Subject: Small gear motor for our fingerprint locks

Hello,

We make fingerprint door locks and need a micro planetary gear motor to drive the bolt through a small cam. We also want to use it in a miniature robot, so it should weigh no more than 2 g. We expect to buy 500,000 a year.

The body lies in a plain round cradle, 6 mm across, under a clip. There is no room for screws or ears. The body may be up to 20 mm long, not counting the output shaft. Our cams and wheels push onto a 2 mm D shaft, 1.5 mm across the flat, and their bores are 2.5 mm deep. We need at least 3 mm of shaft clear of the body. The fixture pushes a wheel on with up to 20 N while the back of the motor is supported. In use the cam puts up to 0.5 N sideways on the shaft's end.

Supply is 3 V DC through a red and a black lead, and swapping them must reverse the motor. At 3 V we need at least 2 mN m at 1,000 rpm or more, drawing no more than 300 mA. Unloaded, the shaft should stay below 2,000 rpm, or the bolt slams. With tired batteries it must still start at 1.5 V, either way and from any position.

Each run lasts a second or two. Sometimes the bolt jams. Our driver then cuts the power within half a second, and the motor must survive that with nothing else to protect it.

The locks sit in hallways and porches, in damp and dusty air. Nobody will oil or adjust the motor; a worn one is replaced whole. It has to meet RoHS.

Please send us a proposal.

Regards,
Purchasing, lock division

---

**What the bolt asks of a 6 mm motor**

The output needs 2 mN m at 1,000 rpm, about 0.2 W. I design for 2.65 mN m, a third more, because friction at this size is hard to predict. The jam is the worst load: full voltage on a standing rotor for half a second, with every gear part carrying the result. The other loads are the 20 N push when a wheel is fitted and 0.5 N sideways at the shaft's tip.

**A winding without iron**

A slotted iron rotor pulls itself into rest positions, and at 1.5 V the motor would have to break out of them. I therefore use a self-supporting coil that turns round a fixed two-pole magnet. The steel can outside returns the flux.

The radius is shared out tightly. The can's wall is 0.25 mm, leaving a 5.5 mm bore. The coil is 5.3 mm outside and 4.0 mm inside, the magnet 3.8 mm, so each air gap is nominally 0.1 mm. Six layers of wire, 0.105 mm over its coatings, take 0.63 mm of the coil's 0.65 mm wall.

Each of the three phases has 86 turns of about 19.4 mm. In 0.09 mm copper that is 4.5 ohm a phase, or 3.0 ohm between two taps in delta. I allow 0.5 ohm for the brushes. I estimate 0.63 mN m per ampere, with the thin can saturated. A thicker can would take its room from the coil or magnet, so I accept the saturation.

At 0.23 A the back voltage is 3 − 0.23 × 3.5 = 2.2 V, which gives about 33,000 rpm. Unloaded, at 50 mA, it is about 43,000 rpm.

**Two stages in one ring**

To keep the unloaded output under 2,000 rpm, the ratio must be at least 21.5:1. One planetary stage with a 7-tooth sun would then need a ring of about 143 teeth. Inside 4.8 mm that is module 0.03, too fine to mould. Two equal stages work with module 0.15: sun 7, planets 11, ring 29. Each stage gives 1 + 29/7 = 5.14, together 26.45:1. Three planets fit evenly, as 7 + 29 divides by three.

One ring serves both stages. In brass its housing, about 90 mm³, would weigh 0.77 g against 0.10 g in nylon, and would take the motor past 2 g. The other gears are plastic too. Nylon planets run against acetal suns, since unlike plastics wear better together; against the nylon ring they depend on the grease. The planets' teeth are thinned by 0.025 mm for backlash, which also leaves room for nylon to swell in damp air.

**Surviving a jam**

Stall current is 3 / 3.5 = 0.86 A, which gives 0.54 mN m at the rotor. With gears at about 80% efficiency, the output sees 11 mN m. Each output pin then carries 11 / (3 × 1.4) = 2.6 N. At a lever of 0.6 mm on a 0.65 mm pin, that is 58 MPa, or about 100 MPa with the notch at its 0.06 mm root fillet. Glass-filled PBT bears roughly 130 MPa, so the output carrier is PBT-GF30. This assumes that the pins share the load evenly, which isn't shown. The first carrier sees about a fifth of the torque and can be acetal.

The coil holds about 0.29 g of copper. At stall it takes 2.2 W. One phase takes two thirds of that and warms by about 40 K a second, so half a second does no harm.

The ring's reaction goes through the sides of its four tabs into blocks on the adapter, then through two 0.55 mm pegs into the can. The pegs see about 11 MPa in shear.

**Keeping a pushed shaft from clamping the gears**

If the planets were the tallest things in the stack, any push on the shaft would squeeze them. I make the carriers' pins 1.15 mm long and the planets 1.1 mm wide. A push then travels from pin ends to the next disc, and from there to a 0.3 mm stainless shim in front of the adapter. The stack has 0.15 mm of end play.

The shim's thickness comes from the 20 N push, 6.7 N a pin. Less than a third of each pin's end lies over the adapter; the other 4.9 N bears on overhanging shim, on average 0.165 mm inside the adapter's edge. That is 0.8 N mm across the pin end's 0.55 mm. A 0.1 mm shim would see 870 MPa and yield, and pressure at the pin's edge could reach 100 MPa, more than acetal bears. At 0.3 mm the shim sees 97 MPa, under half of what 304 bears, and the whole pin end carries the push at 28 MPa.

The output shaft runs in a bore 2.0 mm long with 0.03 mm play, so it can tilt 0.86 degree. At the far end of its planets, 2.85 mm from the bore's middle, that is 0.043 mm. Play on the pins gives the planets 0.025 mm each way and the tooth backlash about as much again, so there is little to spare.

**Joining gearbox to motor**

Screws do not fit in the 0.6 mm of wall round the ring gear. Glue could creep into the teeth and needs time to cure. Four windowed tabs on the housing snap over ramped lugs on the adapter instead, with a 0.12 mm catch. A brass tube carries the magnet and both bushes. It is pressed through the adapter into the can's collar, and its head clamps the adapter down.

**Starting from any angle**

Three silver-faced copper segments cover 110 degrees each. The gaps between them are undercut, so a brush always lies on metal. The brushes are phosphor bronze leaves 0.05 mm thick, pressing with an estimated 0.03 N. More force would cost starting torque.

**Processes for half a million a year**

- The plastic pieces are injection moulded. Teeth, pins and slots lie along the pull; only the housing's windows need slides. Gates on the suns sit at their centres, and their pips turn in recesses in the next carrier.
- The can is deep drawn from DC01 and nickel plated, so it has one wall thickness and rounded corners.
- Segments, brushes, terminals and shim are stamped.
- The bearing tube is turned with its seats and bore in one chucking, which keeps magnet and shaft concentric.
- The rotor shaft is hardened 420 stainless, ground all over.

Bought parts are the NdFeB ring magnet, two oiled sintered bushes and a PTFE thrust washer.

**Order of assembly**

1. Set the adapter on the can, press in the tube, then the bushes on a sizing mandrel. Glue the magnet on, timed to the brushes.
2. Mould the hub round shaft and segments, bond the coil, solder its taps and add the washer. Slide the rotor in from the rear.
3. Weld brushes to terminals and solder the leads on before the terminals enter the nylon cap. Fit the cap and stake the can into it.
4. Press the pinion on while the cap is backed up.
5. Fill the gearbox nose down with carriers, planets and grease, and lay the shim on. Snap it to the motor while the rotor turns slowly.

**Check against the brief**

- 6 mm cradle: met at nominal size. The body is 6.0 mm, narrowing to 5.9 mm at the front by draft. Damp nylon grows slightly, so I need the cradle's tolerance.
- Red and black leads: met. Swapping them reverses the coil's current against a fixed magnet, and so the motor.
- Length up to 20 mm: met, 18.0 mm with the bearing boss.
- Mass up to 2 g: met, 1.48 g.
- D shaft: met. It is 2 mm, 1.5 mm across a flat 2.5 mm long, and stands 3.4 mm clear of the boss, or 3.3 mm when pushed in.
- Torque, speed and current: to be tested. I calculate 2.65 mN m at about 1,250 rpm and 230 mA.
- Under 2,000 rpm unloaded: to be tested, about 1,600 rpm calculated.
- Start at 1.5 V: to be tested, in both directions and from many angles.
- Jam for half a second: missed. By calculation evenly loaded pins and the coil bear a steady stall, but a dead stop from full speed adds the rotor's inertia and can still strip teeth, as there is no clutch. A slipping clutch must go between rotor shaft and pinion; it has to carry the working load and let go before damp teeth or an unevenly loaded pin break, a limit still to be worked out and tested with the real bolt.
- 20 N push: to be tested. By calculation the 0.3 mm shim carries the whole pin ends without yielding.
- 0.5 N sideways: to be tested. The tilt uses 0.043 mm of the roughly 0.05 mm that pin play and backlash allow. Another 0.01 mm of play in the bore makes it 0.057 mm; if the gears then bind, the bearing must become longer or its fit closer.
- Damp and dust: to be tested. The seams are close but there are no seals.
- No oiling or adjusting: to be tested for wear, once you name the number of runs. The bushes come oiled, and the gears are greased only at assembly.
- RoHS: not shown yet. The tube's free-cutting brass holds about 3% lead, allowed only while the exemption for copper alloys (up to 4%) runs; after that it must be lead-free brass. The solder is lead-free; the other materials need suppliers' declarations.

Two more weak spots remain. A hard pull on the shaft loads the latches, which I estimate begin to yield at 14 N when damp, so wheels should not be pulled off. The 0.1 mm air gaps and the moulded fits need micro-gear tooling, good to about 0.01 mm, and a coil sized in a die.

**Stripped teeth**

The model that follows doesn't have the slipping clutch named in the check above, and that holds up its release. The clutch may use the 2.0 mm of body length still free.

design.py (build123d, millimetres) builds the pieces and their assembly, and ends with product, the parts list, where each made piece names the folder of its shop programs. Its other words: bodies: what moves as one, the first standing still; joins: how the copies of a body hold; joints: a tree, each at 0 in the pose drawn; flexible: thin and springy; couples: gears, screws, belts and cables; order: each copy with the way it comes from, and how far; show: about six seconds of the product at work; set: formed after fitting; planet: wheels on a carrier; yearly: how many are made in a year; spec: the ratings, loads, sizes and flows of such a product; harnesses: wires and cables with their ends, holds and runs, cut to length; fills: oil, gas, sand, potting or vacuum in a vessel, not drawn; tolerances: datums, sizes and fits that matter, by piece.

FILE: design.py
"""Micro planetary gear motor: a 6 mm, 3 V coreless motor with a two-stage gearbox, 26.45:1."""
from math import acos, cos, degrees, pi, radians, sin, tan

from build123d import *


# Each piece's z runs along the motor's axis, toward the leads. A size named _Z counts from the can's front face.
BODY_D, INSIDE_R = 6.0, 0.15
PRESS, BUSH_PRESS, PINION_PRESS = 0.03, 0.01, 0.01  # interference on the diameter
GLUE_GAP, SEAT_FIT, BUSH_FIT, OUTPUT_FIT, PIN_FIT = 0.03, 0.02, 0.01, 0.03, 0.05  # play on the diameter
PLAY, LEAD_IN = 0.05, 0.05
PIP_ROOM = 0.5  # free height for the pip that a pin gate leaves

# Can
CAN_L, CAN_T, CAN_R = 9.3, 0.25, 0.4
CAN_BORE = BODY_D - 2 * CAN_T
NECK_D, NECK_L = 2.0, 1.1  # collar drawn inward
KEY_HOLE, KEY_R, PEG_D, PEG_L = 0.6, 2.15, 0.55, 0.2  # two holes in the front take the adapter's pegs
STAKE_R, STAKE_DEPTH, STAKE_ANGLE = 0.5, 0.2, 140

# Stator
FLOOR_T, HEAD_D, HEAD_T = 0.4, 2.9, 0.3  # the tube's head clamps the adapter's floor to the can
FLOOR_CHAMFER = 0.2  # clears the turning radius under the head
NOSE_L, TUBE_CHAMFER, TUBE_RAMP = FLOOR_T + HEAD_T, 0.1, 0.1
MAGNET_D, MAGNET_BORE, MAGNET_L, MAGNET_Z = 3.8, 1.8, 5.0, NECK_L
BUSH_D, BUSH_BORE, BUSH_L = 1.2, 0.7, 1.0  # the bore is sized last, in the tube
TUBE_END_Z = MAGNET_Z + MAGNET_L

# End cap
FLANGE_T, CAP_EDGE = 0.5, 0.1
PLUG_L, WELL_D, WELL_DEPTH, LEAD_SLOT_W = 0.8, 2.3, 0.7, 0.8
NOTCH_R, STAKE_NOTCH_W, STAKE_NOTCH_L = 2.4, 1.0, 1.0
INDEX_NOTCH_W, INDEX_ANGLE = 0.7, 45
LEAD_R, LEAD_HOLE, GLUE_CUP_D, GLUE_CUP_DEPTH = 2.35, 0.6, 0.8, 0.3  # the glue round each lead is not drawn
GATE_PIT, MARK_PIT, PIT_D, PIT_DEPTH, PIP_D = (0.6, -1.7), (-0.2, -2.1), 0.65, 0.3, 0.25

# Rotor
SHAFT_D, SHAFT_Z = BUSH_BORE - BUSH_FIT, -1.6
SHAFT_L = CAN_L - PLUG_L + WELL_DEPTH - SHAFT_Z
SHAFT_FLAT, SHAFT_FLAT_L, SHAFT_CHAMFER = 0.12, 0.85, 0.04
WASHER_D, WASHER_T, END_PLAY = 1.6, 0.1, 0.1
WIRE_D, WIRE_OVER = 0.09, 0.105  # bare, and over enamel and bond coat
PHASE_TURNS, LAYERS = 86, 6
COIL_D, COIL_BORE, COIL_L = 5.3, 4.0, 6.4
COIL_Z = PEG_L + PIP_ROOM  # the coil's free end turns clear of the gate pip on the adapter's peg
COIL_END_Z = COIL_Z + COIL_L
HUB_Z = TUBE_END_Z + END_PLAY + WASHER_T
HUB_T, HUB_L, HUB_BAND_D, HUB_BAND_L, HUB_NOSE = COIL_END_Z - HUB_Z, 2.7, 2.6, 0.6, 0.3
SHOULDER_D, SHOULDER_T, TAP_NOTCH_R, TAP_NOTCH_W = 4.8, 0.4, 1.5, 1.0
COMMUTATOR_D, SEGMENTS, SEGMENT_ARC, SEGMENT_T, SEGMENT_L = 1.8, 3, 110, 0.1, 1.6
TANG_W, TANG_BEND, TANG_R = 0.3, 0.1, 2.2

# Brush gear
TERMINAL_T, TERMINAL_W, TERMINAL_L = 0.15, 1.3, 1.45
TERMINAL_R, TERMINAL_Z = 1.85, 7.75
BARB_H, BARB_AT = 0.04, 1.0
BRUSH_T, BRUSH_W, BRUSH_BEND, BRUSH_OVERHANG, BRUSH_Z = 0.05, 0.4, 0.15, 0.5, 8.0
BRUSH_FREE = 7  # degrees that the leaf is bent further than it sits: 0.2 mm and 0.03 N on the commutator

# Gears
MODULE, PRESSURE_ANGLE, SHIFT, BACKLASH, ROOT_FILLET = 0.15, 20, 0.375, 0.025, 0.05
SUN_TEETH, PLANET_TEETH, RING_TEETH, PLANETS = 7, 11, 29, 3
SUN_ROOT, SUN_TIP, SUN_LEAD_IN = 0.8, 1.44, 0.12
PLANET_ROOT, PLANET_TIP = 1.3, 1.94
RING_TIP, RING_ROOT = 4.26, 4.8
ORBIT_R, PLANET_W, PLANET_BORE, PIN_ROOT_R = 1.4, 1.1, 0.7, 0.06
STAGE_RATIO = 1 + RING_TEETH / SUN_TEETH
SUN_W = PIN_L = PLANET_W + PLAY
DISC_D, DISC_T, OUTPUT_DISC_T, COLLAR_D, COLLAR_H = 4.1, 0.7, 0.6, 1.1, 0.05
RECESS_D, RECESS_FLOOR_D, RECESS_DEPTH = 0.8, 0.6, PIP_ROOM - PLAY
STAGE_L = DISC_T + COLLAR_H + PIN_L + PLAY
PINION_HUB_D, PINION_HUB_L, PINION_W, PINION_Z = 2.0, 1.05, 1.55, -1.85
SHIM_D, SHIM_BORE, SHIM_T = 5.1, 1.7, 0.3  # stiff enough to carry the pin ends over the adapter's bore

# Gearbox
GEARBOX_L, BAND_L, SEAM, DRAFT, HOUSING_EDGE = 7.9, 1.8, 0.1, 0.5, 0.1
HOUSING_L = GEARBOX_L - BAND_L
SPIGOT_L, ADAPTER_BORE = 0.25, 3.0  # the adapter's core enters the housing and centres it
ADAPTER_L = BAND_L + SPIGOT_L
GEARS_Z = -ADAPTER_L - SHIM_T
FRONT_T, BOSS_D, BOSS_H = 0.9, 3.2, 0.3  # the output bearing stands out on both sides of the front wall
OUTPUT_Z = GEARS_Z - 2 * STAGE_L + DISC_T - OUTPUT_DISC_T
THRUST_Z = OUTPUT_Z - PLAY
LATCHES, LATCH_ANGLE, TAB_ARC, TAB_BORE = 4, 30, 56, 5.2
BLOCK_ARC, BLOCK_D = 33.5, 5.85
TAB_FLAT = 2.45  # the tabs' legs are flat inside, so that they spring back from the lugs
WINDOW_W, WINDOW_L, WINDOW_R, LATCH_PLAY = 1.85, 1.2, 0.2, 0.02
CATCH_Z = WINDOW_L - LATCH_PLAY - BAND_L
LUG_W, LUG_L, LUG_D, LUG_LAND = 1.3, 0.8, 5.44, 0.2
RIM_NOTCH_W, RIM_NOTCH_R, RIM_NOTCH_DEPTH, RIM_NOTCH_ANGLE = 1.3, 2.0, 0.15, 135
OUTPUT_D, OUTPUT_L, OUTPUT_EDGE = 2.0, 3.7, 0.15
OUTPUT_ACROSS, OUTPUT_FLAT_L = 1.5, 2.5  # 2 mm D shaft for push-on wheels and hubs

FROM_BASE = (Align.CENTER, Align.CENTER, Align.MIN)
OUTWARD = (Align.MIN, Align.CENTER, Align.MIN)


def rod(d, z0, z1, mode=Mode.ADD):
    """A cylinder from z0 to z1, as a feature of the part being built."""
    with Locations((0, 0, z0)):
        Cylinder(d / 2, z1 - z0, align=FROM_BASE, mode=mode)


def polar(r, angle):
    return r * cos(angle), r * sin(angle)


def gear_outline(teeth, inner_d, outer_d, shift=0.0, thinning=0.0):
    """Involute spur teeth, the first on +x, with radial flanks under the base circle."""
    alpha = radians(PRESSURE_ANGLE)
    inner, outer, base = inner_d / 2, outer_d / 2, MODULE * teeth / 2 * cos(alpha)
    thickness = MODULE * (pi / 2 + 2 * shift * tan(alpha)) - thinning
    at_base = thickness / (MODULE * teeth) + tan(alpha) - alpha
    start, pitch = max(base, inner), 2 * pi / teeth
    radii = [start + (outer - start) * f for f in (0, 0.15, 0.4, 0.7, 1)]
    flank = [(r, at_base - tan(acos(base / r)) + acos(base / r)) for r in radii]
    foot, tip = flank[0][1], flank[-1][1]
    with BuildSketch() as outline:
        with BuildLine():
            for middle in (k * pitch for k in range(teeth)):
                for side in (-1, 1):
                    Spline([polar(r, middle + side * half) for r, half in flank])
                    if inner < base:
                        Line(polar(inner, middle + side * foot), polar(base, middle + side * foot))
                CenterArc((0, 0), outer, degrees(middle - tip), degrees(2 * tip))
                CenterArc((0, 0), inner, degrees(middle + foot), degrees(pitch - 2 * foot))
        make_face()
        if inner < base:
            fillet(outline.vertices().sort_by_distance((0, 0))[:2 * teeth], ROOT_FILLET)
    return outline.sketch


def sun_gear(width):
    """A sun below z = 0; its teeth are bevelled at their free end, to find their way between the planets."""
    teeth = gear_outline(SUN_TEETH, SUN_ROOT, SUN_TIP, SHIFT)
    with BuildPart() as sun:
        rod(SUN_TIP + 2 * PLAY, -width, 0)
        chamfer(sun.edges().sort_by(Axis.Z)[0], SUN_LEAD_IN + PLAY)
        extrude(teeth, width, dir=(0, 0, -1), mode=Mode.INTERSECT)
    return sun.part


def angle_section(corner, leg_u, leg_v, thickness, radius):
    """A strip bent square: its outer corner, and its legs' signed lengths along both axes."""
    u, v = corner
    du, dv = (thickness if leg > 0 else -thickness for leg in (leg_u, leg_v))
    with BuildSketch() as strip:
        with Locations((u + leg_u / 2, v + dv / 2)):
            Rectangle(abs(leg_u), thickness)
        with Locations((u + du / 2, v + leg_v / 2)):
            Rectangle(thickness, abs(leg_v))
        fillet(strip.vertices().sort_by_distance((u + du, v + dv))[0], radius)
        fillet(strip.vertices().sort_by_distance((u, v))[0], radius + thickness)
    return strip.sketch


def sleeve(d, bore, length):
    with BuildPart() as ring:
        rod(d, 0, length)
        rod(bore, 0, length, Mode.SUBTRACT)
    return ring.part


def band_sector(arc, inner_d, length, outer_d=BODY_D):
    """A sector of a ring, centred on +x."""
    with BuildPart() as sector:
        with BuildSketch(Plane.XZ.rotated((0, 0, -arc / 2))):
            with Locations((inner_d / 2, 0)):
                Rectangle((outer_d - inner_d) / 2, length, align=Align.MIN)
        revolve(axis=Axis.Z, revolution_arc=arc)
    return sector.part


def make_ring_housing():
    """Cup with the ring gear of both stages, the output bearing and four latch tabs."""
    ring, sector = gear_outline(RING_TEETH, RING_TIP, RING_ROOT, SHIFT), band_sector(TAB_ARC, TAB_BORE, BAND_L - PLAY)
    with BuildPart() as tab:
        add(sector)
        split(bisect_by=Plane.YZ.offset(TAB_FLAT))
        with BuildSketch(Plane.YZ):
            RectangleRounded(WINDOW_W, WINDOW_L, WINDOW_R, align=(Align.CENTER, Align.MIN))
        extrude(amount=BODY_D, mode=Mode.SUBTRACT)
    with BuildPart() as housing:
        with BuildSketch():
            Circle(BODY_D / 2)
        extrude(amount=-HOUSING_L, taper=DRAFT)
        fillet(housing.edges().sort_by(Axis.Z)[0], HOUSING_EDGE)
        extrude(ring, HOUSING_L - FRONT_T, dir=(0, 0, -1), mode=Mode.SUBTRACT)
        rod(TAB_BORE, GEARS_Z + BAND_L, 0, Mode.SUBTRACT)
        rod(BOSS_D, -HOUSING_L - BOSS_H, THRUST_Z + BAND_L)
        rod(OUTPUT_D + OUTPUT_FIT, -HOUSING_L - BOSS_H, 0, Mode.SUBTRACT)
        with PolarLocations(0, LATCHES):
            add(tab.part)
        # Notches in the front rim
        with Locations((0, 0, -HOUSING_L)), PolarLocations(RIM_NOTCH_R, 2, RIM_NOTCH_ANGLE):
            Box(BODY_D, RIM_NOTCH_W, RIM_NOTCH_DEPTH, align=OUTWARD, mode=Mode.SUBTRACT)
    return housing.part


def make_adapter():
    """Collar on the motor's nose: its core centres the housing, ramped lugs catch the tabs, blocks take the ring's torque."""
    core_d, catch = TAB_BORE - SEAT_FIT, ADAPTER_L + CATCH_Z
    sector = band_sector(BLOCK_ARC, ADAPTER_BORE, BAND_L - SEAM, BLOCK_D)
    with BuildPart() as block:
        add(sector)
        chamfer(block.edges().filter_by(GeomType.LINE).group_by(Axis.Z)[0], HOUSING_EDGE)
    with BuildPart() as lug:
        with BuildSketch(Plane.XZ):
            Polygon((0, catch - LUG_L), (core_d / 2, catch - LUG_L), (LUG_D / 2, catch - LUG_LAND),
                    (LUG_D / 2, catch), (0, catch), align=None)
        revolve(axis=Axis.Z)
        Box(BODY_D, LUG_W, ADAPTER_L, align=OUTWARD, mode=Mode.INTERSECT)
    with BuildPart() as adapter:
        rod(core_d, 0, ADAPTER_L)
        chamfer(adapter.edges().sort_by(Axis.Z)[0], LEAD_IN)
        with Locations((0, 0, SPIGOT_L + SEAM)), PolarLocations(0, LATCHES, 180 / LATCHES):
            add(block.part)
        with PolarLocations(0, LATCHES):
            add(lug.part)
        with PolarLocations(KEY_R, 2):
            rod(PEG_D, ADAPTER_L, ADAPTER_L + PEG_L)
        rod(ADAPTER_BORE, 0, ADAPTER_L - FLOOR_T, Mode.SUBTRACT)
        rod(NECK_D, 0, ADAPTER_L, Mode.SUBTRACT)
        chamfer(adapter.edges(Select.LAST).filter_by(GeomType.CIRCLE).sort_by(Axis.Z)[0], FLOOR_CHAMFER)
    return adapter.part


def make_wear_shim():
    """Lid of the gear stack, clamped between ring and adapter; the pinion's hub cannot pass its bore."""
    return sleeve(SHIM_D, SHIM_BORE, SHIM_T)


def make_planet():
    teeth = gear_outline(PLANET_TEETH, PLANET_ROOT, PLANET_TIP, thinning=BACKLASH)
    with BuildPart() as planet:
        extrude(teeth, PLANET_W, dir=(0, 0, -1))
        rod(PLANET_BORE, -PLANET_W, 0, Mode.SUBTRACT)
        chamfer(planet.edges(Select.LAST).filter_by(GeomType.CIRCLE), PIN_ROOT_R)
    return planet.part


def make_pinion():
    """The first sun; the rotor shaft's flatted end is pressed into the hub behind the teeth."""
    sun = sun_gear(PINION_W)
    with BuildPart() as pinion:
        rod(PINION_HUB_D, 0, PINION_HUB_L)
        add(sun)
        with BuildSketch(Plane.XY.offset(SHAFT_Z - PINION_Z)):
            Circle((SHAFT_D - PINION_PRESS) / 2)
            with Locations((SHAFT_D - SHAFT_FLAT, 0)):
                Rectangle(SHAFT_D, SHAFT_D, mode=Mode.SUBTRACT)
        extrude(amount=PINION_HUB_L, mode=Mode.SUBTRACT)
    return pinion.part


def carrier_disc(thickness):
    """Disc with three pins on collars. They are longer than the planets, so their ends take a push on the shaft."""
    root = thickness + COLLAR_H
    with BuildPart() as pin:
        rod(COLLAR_D, thickness, root)
        rod(PLANET_BORE - PIN_FIT, root, root + PIN_L)
        fillet(pin.edges().filter_by(GeomType.CIRCLE).sort_by_distance((0, 0, root))[0], PIN_ROOT_R)
        chamfer(pin.edges().sort_by(Axis.Z)[-1], LEAD_IN)
    with BuildPart() as disc:
        rod(DISC_D, 0, thickness)
        # The gate pip on the end of the driving sun turns in this recess
        with Locations((0, 0, thickness - RECESS_DEPTH)):
            Cone(RECESS_FLOOR_D / 2, RECESS_D / 2, RECESS_DEPTH, align=FROM_BASE, mode=Mode.SUBTRACT)
        with PolarLocations(ORBIT_R, PLANETS):
            add(pin.part)
    return disc.part


def make_sun_carrier():
    disc, sun = carrier_disc(DISC_T), sun_gear(SUN_W)
    with BuildPart() as carrier:
        add(disc)
        add(sun)
    return carrier.part


def make_output_carrier():
    disc, tip = carrier_disc(OUTPUT_DISC_T), -GEARBOX_L - OUTPUT_L - OUTPUT_Z
    with BuildPart() as carrier:
        add(disc)
        rod(OUTPUT_D, tip, 0)
        fillet(carrier.edges().sort_by(Axis.Z)[0], OUTPUT_EDGE)
        with Locations((0, -OUTPUT_ACROSS, tip)):
            Box(OUTPUT_D, OUTPUT_D, OUTPUT_FLAT_L, align=FROM_BASE, mode=Mode.SUBTRACT)
    return carrier.part


def drawn_can(neck_d=NECK_D):
    """The trimmed cup with its collar."""
    outer, inner, neck = BODY_D / 2, CAN_BORE / 2, neck_d / 2
    with BuildPart() as can:
        with BuildSketch(Plane.XZ) as wall:
            Polygon((neck, 0), (outer, 0), (outer, CAN_L), (inner, CAN_L), (inner, CAN_T),
                    (neck + CAN_T, CAN_T), (neck + CAN_T, NECK_L), (neck, NECK_L), align=None)
            fillet(wall.vertices().group_by(Axis.Y)[1], CAN_R - CAN_T)
            fillet(wall.vertices().group_by(Axis.Y)[0], CAN_R)
        revolve(axis=Axis.Z)
    return can.part


def pierced_can():
    """The can before its rim is staked."""
    cup = drawn_can()
    with BuildPart() as can:
        add(cup)
        with PolarLocations(KEY_R, 2, LATCH_ANGLE):
            rod(KEY_HOLE, 0, CAN_R, Mode.SUBTRACT)
    return can.part


def make_can():
    """Frame and flux return; two dents in the rim lock the end cap."""
    cup = pierced_can()
    dents = [Pos(0, 0, CAN_L) * place for place in PolarLocations(BODY_D / 2 + STAKE_R - STAKE_DEPTH, 2, STAKE_ANGLE)]
    with BuildPart() as can:
        with Locations(dents):
            Sphere(STAKE_R + CAN_T)
        rod(BODY_D - CAN_T, 0, CAN_L, Mode.INTERSECT)
        add(cup)
        with Locations(dents):
            Sphere(STAKE_R, mode=Mode.SUBTRACT)
    return can.part


def make_bearing_tube():
    """Carries both bushes and the magnet; pressed through adapter and can until its head clamps them together."""
    with BuildPart() as tube:
        rod(HEAD_D, -NOSE_L, -FLOOR_T)
        rod(NECK_D + PRESS, -FLOOR_T, NECK_L - TUBE_RAMP)
        with Locations((0, 0, NECK_L - TUBE_RAMP)):
            Cone((NECK_D + PRESS) / 2, (MAGNET_BORE - GLUE_GAP) / 2, TUBE_RAMP, align=FROM_BASE)
        rod(MAGNET_BORE - GLUE_GAP, MAGNET_Z, TUBE_END_Z)
        chamfer(tube.edges().sort_by(Axis.Z)[-1], TUBE_CHAMFER)
        rod(BUSH_D, -NOSE_L, TUBE_END_Z, Mode.SUBTRACT)
    return tube.part


def make_bush():
    with BuildPart() as bush:
        rod(BUSH_D + BUSH_PRESS, 0, BUSH_L)
        chamfer(bush.edges().filter_by(GeomType.CIRCLE), LEAD_IN)
        rod(BUSH_BORE, 0, BUSH_L, Mode.SUBTRACT)
    return bush.part


def make_magnet():
    return sleeve(MAGNET_D, MAGNET_BORE, MAGNET_L)


def make_thrust_washer():
    return sleeve(WASHER_D, BUSH_BORE, WASHER_T)


def make_coil():
    """Self-supporting skew winding: three phases in delta, tapped at the segments' tangs."""
    # Drawn as the tube that the insulated turns fill
    return sleeve(COIL_D, COIL_BORE, COIL_L)


def make_rotor_shaft():
    """One flat keys the pinion, the other the hub that is moulded on."""
    with BuildPart() as shaft:
        rod(SHAFT_D, 0, SHAFT_L)
        chamfer(shaft.edges().filter_by(GeomType.CIRCLE), SHAFT_CHAMFER)
        with Locations([(SHAFT_D / 2 - SHAFT_FLAT, 0, z) for z in (0, HUB_Z - SHAFT_Z)]):
            Box(SHAFT_D, SHAFT_D, SHAFT_FLAT_L, align=OUTWARD, mode=Mode.SUBTRACT)
    return shaft.part


def make_segment():
    """A third of the commutator, with a tang that runs out to the coil."""
    inner, heel = COMMUTATOR_D / 2 - SEGMENT_T, 2 * SEGMENT_T + TANG_BEND
    strip = angle_section((inner, 0), TANG_R - inner, SEGMENT_L, SEGMENT_T, TANG_BEND)
    with BuildPart() as segment:
        with BuildSketch(Plane.XZ.rotated((0, 0, -SEGMENT_ARC / 2))):
            add(strip)
        revolve(axis=Axis.Z, revolution_arc=SEGMENT_ARC)
        with GridLocations(0, COIL_BORE + TANG_W, 1, 2):
            Box(COIL_BORE, COIL_BORE, heel, align=OUTWARD, mode=Mode.SUBTRACT)
    return segment.part


def make_commutator_hub():
    """Moulded round shaft and segments: a shoulder squares the coil, a band holds the segments, the nose spreads the brushes."""
    shaft, segment = make_rotor_shaft(), make_segment()
    gap = band_sector(360 / SEGMENTS - SEGMENT_ARC, COMMUTATOR_D - 2 * SEGMENT_T, HUB_L)
    with BuildPart() as hub:
        rod(COIL_BORE - GLUE_GAP, 0, HUB_T)
        chamfer(hub.edges().sort_by(Axis.Z)[0], LEAD_IN)
        rod(SHOULDER_D, HUB_T, HUB_T + SHOULDER_T)
        rod(HUB_BAND_D, HUB_T, HUB_T + HUB_BAND_L)
        fillet(hub.edges().filter_by(GeomType.CIRCLE).sort_by_distance((0, 0, HUB_T))[0], INSIDE_R)
        # Notches leave the tangs bare for the coil's taps
        with Locations((0, 0, HUB_T)), PolarLocations(TAP_NOTCH_R, SEGMENTS):
            Box(SHOULDER_D, TAP_NOTCH_W, SHOULDER_T, align=OUTWARD, mode=Mode.SUBTRACT)
        rod(COMMUTATOR_D, HUB_T, HUB_L)
        chamfer(hub.edges().sort_by(Axis.Z)[-1], HUB_NOSE)
        # The gaps are undercut, so that a brush always lies on metal and the motor starts from any angle
        with Locations((0, 0, HUB_T + HUB_BAND_L)), PolarLocations(0, SEGMENTS, 180 / SEGMENTS):
            add(gap, mode=Mode.SUBTRACT)
        with Locations((0, 0, SHAFT_Z - HUB_Z)):
            add(shaft, mode=Mode.SUBTRACT)
        with Locations((0, 0, HUB_T)), PolarLocations(0, SEGMENTS):
            add(segment, mode=Mode.SUBTRACT)
    return hub.part


def terminal_outline():
    side = TERMINAL_W / 2
    flank = [(side, 0), (side, BARB_AT), (side + BARB_H, BARB_AT), (side - LEAD_IN, TERMINAL_L)]
    return [*flank, *[(-u, v) for u, v in flank[::-1]]]


def make_terminal():
    """Flat post, barbed for the cap's slot: the brush is welded to its inner face, the lead soldered along the outer."""
    with BuildPart() as terminal:
        with BuildSketch(Plane.YZ.offset(TERMINAL_R)):
            Polygon(*terminal_outline(), align=None)
        extrude(amount=TERMINAL_T)
    return terminal.part


def make_brush():
    """Leaf spring, drawn as it lies on the commutator."""
    back = COMMUTATOR_D / 2 + BRUSH_T
    strip = angle_section((TERMINAL_R, back), -TERMINAL_R - BRUSH_OVERHANG, -back - TERMINAL_W / 2, BRUSH_T, BRUSH_BEND)
    with BuildPart() as brush:
        extrude(strip, BRUSH_W, dir=(0, 0, 1))
    return brush.part


def make_end_cap():
    """Two T-slots take the terminals and their leads; the floor of its well is the rotor's thrust bearing."""
    with BuildPart() as cap:
        rod(BODY_D, 0, FLANGE_T)
        fillet(cap.edges().sort_by(Axis.Z)[-1], CAP_EDGE)
        rod(CAN_BORE, -PLUG_L, 0)
        chamfer(cap.edges().sort_by(Axis.Z)[0], CAP_EDGE)
        rod(WELL_D, -PLUG_L, WELL_DEPTH - PLUG_L, Mode.SUBTRACT)
        fillet(cap.edges().filter_by(GeomType.CIRCLE).sort_by_distance((0, 0, 0))[0], INSIDE_R)
        with Locations((0, 0, FLANGE_T - STAKE_NOTCH_L)), PolarLocations(NOTCH_R, 2, STAKE_ANGLE):
            Box(BODY_D, STAKE_NOTCH_W, STAKE_NOTCH_L, align=OUTWARD, mode=Mode.SUBTRACT)
        with PolarLocations(NOTCH_R, 2, INDEX_ANGLE):
            Box(BODY_D, INDEX_NOTCH_W, FLANGE_T, align=OUTWARD, mode=Mode.SUBTRACT)
        with PolarLocations(LEAD_R, 2):
            rod(LEAD_HOLE, 0, FLANGE_T, Mode.SUBTRACT)
            rod(GLUE_CUP_D, FLANGE_T - GLUE_CUP_DEPTH, FLANGE_T, Mode.SUBTRACT)
        with Locations((0, 0, -PLUG_L)), PolarLocations(TERMINAL_R + TERMINAL_T, 2):
            Box(BODY_D, LEAD_SLOT_W, PLUG_L, align=OUTWARD, mode=Mode.SUBTRACT)
        with Locations((0, 0, FLANGE_T - PIT_DEPTH)):
            with Locations(GATE_PIT, MARK_PIT):
                rod(PIT_D, 0, PIT_DEPTH, Mode.SUBTRACT)
            with Locations(GATE_PIT):
                rod(PIP_D, 0, PIT_DEPTH)
        with Locations((0, 0, TERMINAL_Z - CAN_L)), PolarLocations(TERMINAL_R, 2):
            Box(TERMINAL_T, TERMINAL_W, TERMINAL_L, align=OUTWARD, mode=Mode.SUBTRACT)
    return cap.part


def at(z, angle=0):
    return Location(Plane((z, 0, BODY_D / 2), x_dir=(0, 1, 0), z_dir=(1, 0, 0))) * Rot(0, 0, angle)


# Each planet stands as if rolled round the ring from the first, so that all are in mesh.
PLANET_PLACES = [
    at(GEARS_Z - PLAY - stage * STAGE_L, LATCH_ANGLE + angle) * Pos(ORBIT_R, 0, 0) * Rot(0, 0, -angle * RING_TEETH / PLANET_TEETH)
    for stage in (0, 1) for angle in range(0, 360, 360 // PLANETS)]
SEGMENT_PLACES = [at(COIL_END_Z, LATCH_ANGLE + angle) for angle in range(0, 360, 360 // SEGMENTS)]

if __name__ == "__main__":
    planet, segment, bush, terminal, brush = make_planet(), make_segment(), make_bush(), make_terminal(), make_brush()
    assembly = Compound(children=[
        at(0) * make_can(),  # Can-1
        at(0) * make_bearing_tube(),  # Bearing tube-1
        at(MAGNET_Z) * make_magnet(),  # Magnet-1
        *[at(z) * bush for z in (-NOSE_L, TUBE_END_Z - BUSH_L)],  # Bush
        at(SHAFT_Z, LATCH_ANGLE) * make_rotor_shaft(),  # Rotor shaft-1
        at(HUB_Z - WASHER_T) * make_thrust_washer(),  # Thrust washer-1
        at(HUB_Z, LATCH_ANGLE) * make_commutator_hub(),  # Commutator hub-1
        *[place * segment for place in SEGMENT_PLACES],  # Segment
        at(COIL_Z) * make_coil(),  # Coil-1
        at(CAN_L) * make_end_cap(),  # End cap-1
        *[at(TERMINAL_Z, angle) * terminal for angle in (180, 0)],  # Terminal
        *[at(BRUSH_Z, angle) * brush for angle in (180, 0)],  # Brush
        at(-ADAPTER_L, LATCH_ANGLE) * make_adapter(),  # Adapter-1
        at(GEARS_Z) * make_wear_shim(),  # Wear shim-1
        at(PINION_Z, LATCH_ANGLE) * make_pinion(),  # Pinion-1
        *[place * planet for place in PLANET_PLACES],  # Planet
        at(GEARS_Z - STAGE_L, LATCH_ANGLE) * make_sun_carrier(),  # Sun carrier-1
        at(OUTPUT_Z, LATCH_ANGLE) * make_output_carrier(),  # Output carrier-1
        at(-BAND_L, LATCH_ANGLE) * make_ring_housing(),  # Ring housing-1
    ])

# Rated load, for short duty: the motor (3.5 ohm with its brushes, 0.63 N mm/A) turns at 33,000 rpm, the output at 1,250 rpm.
VOLTS, AMPS, MOTOR_NMM, OUTPUT_NMM = 3, 0.23, 0.125, 2.65
REAR, FRONT = [1, 0, 0], [-1, 0, 0]
SHAFT_TIP = [-GEARBOX_L - OUTPUT_L, 0, BODY_D / 2]
SEGMENT_COPIES = [f"Segment-{n + 1}" for n in range(SEGMENTS)]
# Each stage: the sun's joint and copy, the carrier, the planets' numbers
STAGES = [("rotor", "Pinion-1", "carrier", (1, 2, 3)), ("carrier", "Sun carrier-1", "output", (4, 5, 6))]
RED_WAY = [[15, -1.5, 3], [18.5, -1.2, 2.5], [22, -1, 1.9], [26, 0, 1.3], [30, 2.5, 0.8], [36, 7.5, 0.4]]
BLACK_WAY = [[11.8, 2.3, 2.5], [14, 2.1, 1.4], [17.5, 1.9, 0.5], [21, 1.9, 0.4], [25, 2.7, 0.4], [29.5, 5.7, 0.4], [34.5, 10.7, 0.4]]


def hinge(body, on, place):
    return {"name": body, "type": "hinge", "on": on, "moves": body, "at": list(place.position), "axis": REAR}


def lead(colour, net, n, y, length, way):
    """A lead: soldered along its terminal before that enters the cap, glued in the cap's hole against pull, open at its far end."""
    return {"name": f"{colour} lead", "after": f"Brush-{n}",
            "ends": {"tab": {"on": f"Terminal-{n}", "by": "solder", "at": [TERMINAL_Z, y, BODY_D / 2], "out": REAR},  # SAC305 solder
                     "supply": {"by": "open", "at": way[-1], "out": [-1, -1, 0]}},
            "holds": {"cap": {"by": "End cap-1", "at": [CAN_L + FLANGE_T, y, BODY_D / 2], "along": REAR, "after": f"@brush {n}"}},
            "runs": [{"via": ["tab", "cap", length, *way[:-1], "supply"], "dressed": True}],
            "wires": [[net, "tab.1", "supply.1", f"AWG34 {colour}", AMPS]]}


product = {
    "name": "Micro planetary gear motor, 6 mm, 3 V, 26.45:1",
    "yearly": 500000,
    "pieces": {
        "Can": {"folder": "can", "material": "steel DC01", "finish": "nickel", "set": True},
        "Bearing tube": {"folder": "bearing_tube", "material": "brass C360", "finish": "brass"},
        "Magnet": {"bought": "NdFeB N50M ring magnet 3.8 x 1.8 x 5, magnetised across", "material": "magnet NdFeB", "finish": "nickel", "grams": 0.33},
        "Bush": {"bought": "oiled sintered bronze bush 0.7 x 1.2 x 1", "material": "sintered bronze", "finish": "bronze", "grams": 0.005},
        "Thrust washer": {"bought": "PTFE washer 0.7 x 1.6 x 0.1", "material": "PTFE", "finish": "white plastic", "grams": 0.001},
        "Rotor shaft": {"folder": "rotor_shaft", "material": "stainless steel 420", "finish": "stainless steel"},
        "Commutator hub": {"folder": "commutator_hub", "material": "PA6", "finish": "grey plastic"},
        "Segment": {"folder": "segment", "material": "copper ETP", "finish": "silver"},
        "Coil": {"folder": "coil", "material": "copper winding", "finish": "copper"},
        "End cap": {"folder": "end_cap", "material": "PA6", "finish": "black plastic"},
        "Terminal": {"folder": "terminal", "material": "brass C260", "finish": "silver"},
        "Brush": {"folder": "brush", "material": "phosphor bronze", "finish": "silver", "flexible": True},
        "Adapter": {"folder": "adapter", "material": "PA6", "finish": "#70747a plastic"},
        "Wear shim": {"folder": "wear_shim", "material": "stainless steel 304", "finish": "stainless steel"},
        "Pinion": {"folder": "pinion", "material": "acetal (POM)", "finish": "white plastic"},
        "Planet": {"folder": "planet", "material": "PA6", "finish": "white plastic"},
        "Sun carrier": {"folder": "sun_carrier", "material": "acetal (POM)", "finish": "white plastic"},
        "Output carrier": {"folder": "output_carrier", "material": "PBT-GF30", "finish": "white plastic"},
        "Ring housing": {"folder": "ring_housing", "material": "PA6", "finish": "black plastic"},
    },
    "bodies": {
        "frame": ["Can-1"],
        # The thrust washer is loose on the shaft
        "rotor": ["Rotor shaft-1", "Commutator hub-1", *SEGMENT_COPIES, "Coil-1", "Thrust washer-1", "Pinion-1"],
        "carrier": ["Sun carrier-1"],
        "output": ["Output carrier-1"],
        **{f"planet {n}": [f"Planet-{n}"] for *_, planets in STAGES for n in planets},
    },
    "joins": [
        ["Bearing tube-1", "Can-1", "press"],
        ["Magnet-1", "Bearing tube-1", "glue"],
        *[[f"Bush-{n}", "Bearing tube-1", "press"] for n in (1, 2)],
        *[["Commutator hub-1", copy, "overmould"] for copy in ("Rotor shaft-1", *SEGMENT_COPIES)],
        ["Coil-1", "Commutator hub-1", "glue"],
        *[["Coil-1", copy, "solder"] for copy in SEGMENT_COPIES],  # one tap of the winding to each tang, SAC305 solder
        *[[f"Terminal-{n}", "End cap-1", "press"] for n in (1, 2)],
        *[[f"Brush-{n}", f"Terminal-{n}", "weld"] for n in (1, 2)],  # laser spots
        ["Can-1", "End cap-1", "stake"],
        ["Adapter-1", "Bearing tube-1", "press"],
        ["Pinion-1", "Rotor shaft-1", "press"],  # a light fit: the flat drives it, the shim keeps it on
        ["Ring housing-1", "Adapter-1", "snap"],
    ],
    "joints": [
        hinge("rotor", "frame", at(0)),
        hinge("carrier", "frame", at(GEARS_Z - STAGE_L)),
        hinge("output", "frame", at(THRUST_Z)),
        *[hinge(f"planet {n}", carrier, PLANET_PLACES[n - 1]) for *_, carrier, planets in STAGES for n in planets],
    ],
    "couples": [
        *[{"follows": carrier, "drive": drive, "ratio": 1 / STAGE_RATIO, "between": [f"Planet-{planets[0]}", sun], "planet": True}
          for drive, sun, carrier, planets in STAGES],
        *[{"follows": f"planet {n}", "drive": carrier, "ratio": -RING_TEETH / PLANET_TEETH,
           "between": [f"Planet-{n}", "Ring housing-1"], "planet": True} for *_, carrier, planets in STAGES for n in planets],
    ],
    # Light synthetic grease on teeth, pins, shim and output journal
    "fills": [{"in": "Ring housing-1", "of": "grease", "litres": 5e-6}],
    "harnesses": [lead("red", "+3V", 1, -LEAD_R, 30, RED_WAY), lead("black", "GND", 2, LEAD_R, 29, BLACK_WAY)],
    "order": [
        {"put": ["Can-1"]},
        {"put": ["Adapter-1"], "from": FRONT, "travel": 4},
        {"put": ["Bearing tube-1"], "from": FRONT, "travel": 10},
        # Each bush is pressed in on a sizing mandrel that holds its bore to size; the second one's is piloted in the first bush
        {"put": ["Bush-1"], "from": FRONT, "travel": 4},  # pressed flush with the tube's head
        {"put": ["Bush-2"], "from": REAR, "travel": 6},  # pressed to a gauge, which sets the rotor's end play
        {"put": ["Magnet-1"], "from": REAR, "travel": 10},  # after the bush has swelled the tube; a jig times its poles to the brushes
        {"group": "rotor", "steps": [
            {"put": ["Rotor shaft-1"]},
            *[{"put": [copy], "from": REAR, "travel": 3} for copy in SEGMENT_COPIES],
            {"put": ["Commutator hub-1"], "from": REAR, "travel": 4},  # moulded in place
            {"put": ["Coil-1"], "from": FRONT, "travel": 10},  # bonded on a mandrel that runs on the shaft
            {"put": ["Thrust washer-1"], "from": FRONT, "travel": 10}]},
        {"put": ["@rotor"], "from": REAR, "travel": 13},
        *[{"group": f"brush {n}", "steps": [{"put": [f"Terminal-{n}"]}, {"put": [f"Brush-{n}"], "from": FRONT, "travel": 3}]} for n in (1, 2)],
        {"group": "cap", "steps": [
            {"put": ["End cap-1"]},
            *[{"put": [f"@brush {n}"], "from": FRONT, "travel": 3} for n in (1, 2)]]},
        {"put": ["@cap"], "from": REAR, "travel": 4},
        {"put": ["Pinion-1"], "from": FRONT, "travel": 4},
        {"group": "gearbox", "steps": [
            {"put": ["Ring housing-1"]},
            {"put": ["Output carrier-1"], "from": REAR, "travel": 13},
            {"put": ["Planet-4", "Planet-5", "Planet-6"], "from": REAR, "travel": 7},
            {"put": ["Sun carrier-1"], "from": REAR, "travel": 7},
            {"put": ["Planet-1", "Planet-2", "Planet-3"], "from": REAR, "travel": 5},
            {"put": ["Wear shim-1"], "from": REAR, "travel": 4}]},
        {"put": ["@gearbox"], "from": FRONT, "travel": 6},  # nose down, the motor turning slowly until the teeth mesh
    ],
    "tolerances": {
        "Bearing tube": {"features": [{"at": [BUSH_D / 2, 0, TUBE_END_Z - BUSH_L], "size": "H6"}]},
        "Rotor shaft": {"features": [{"at": [0, 0, z], "place": 0.01} for z in (0, SHAFT_L)]},
    },
    "show": [{"move": {"rotor": 360 * STAGE_RATIO ** 2}, "seconds": 4, "steady": True},
             {"move": {"rotor": 180 * STAGE_RATIO ** 2}, "seconds": 2, "steady": True}],
    "spec": {
        "volts": VOLTS, "watts": VOLTS * AMPS, "grams": 1.48,
        "size": [OUTPUT_L + GEARBOX_L + CAN_L + FLANGE_T, BODY_D, BODY_D],
        "work": [{"drive": "rotor", "by": "motor", "out": "output", "travel": 360 / STAGE_RATIO ** 2,
                  "newtons": OUTPUT_NMM, "rated": MOTOR_NMM}],
        "mates": [["Output carrier-1", "D shaft 2"]],
        "loads": [{"joint": "output", "newton_metres": OUTPUT_NMM / 1000},
                  {"on": "Output carrier-1", "newtons": 20, "way": REAR, "at": SHAFT_TIP},  # a wheel is pushed on
                  {"on": "Output carrier-1", "newtons": 0.5, "way": [0, 0, -1], "at": SHAFT_TIP}],
    },
}
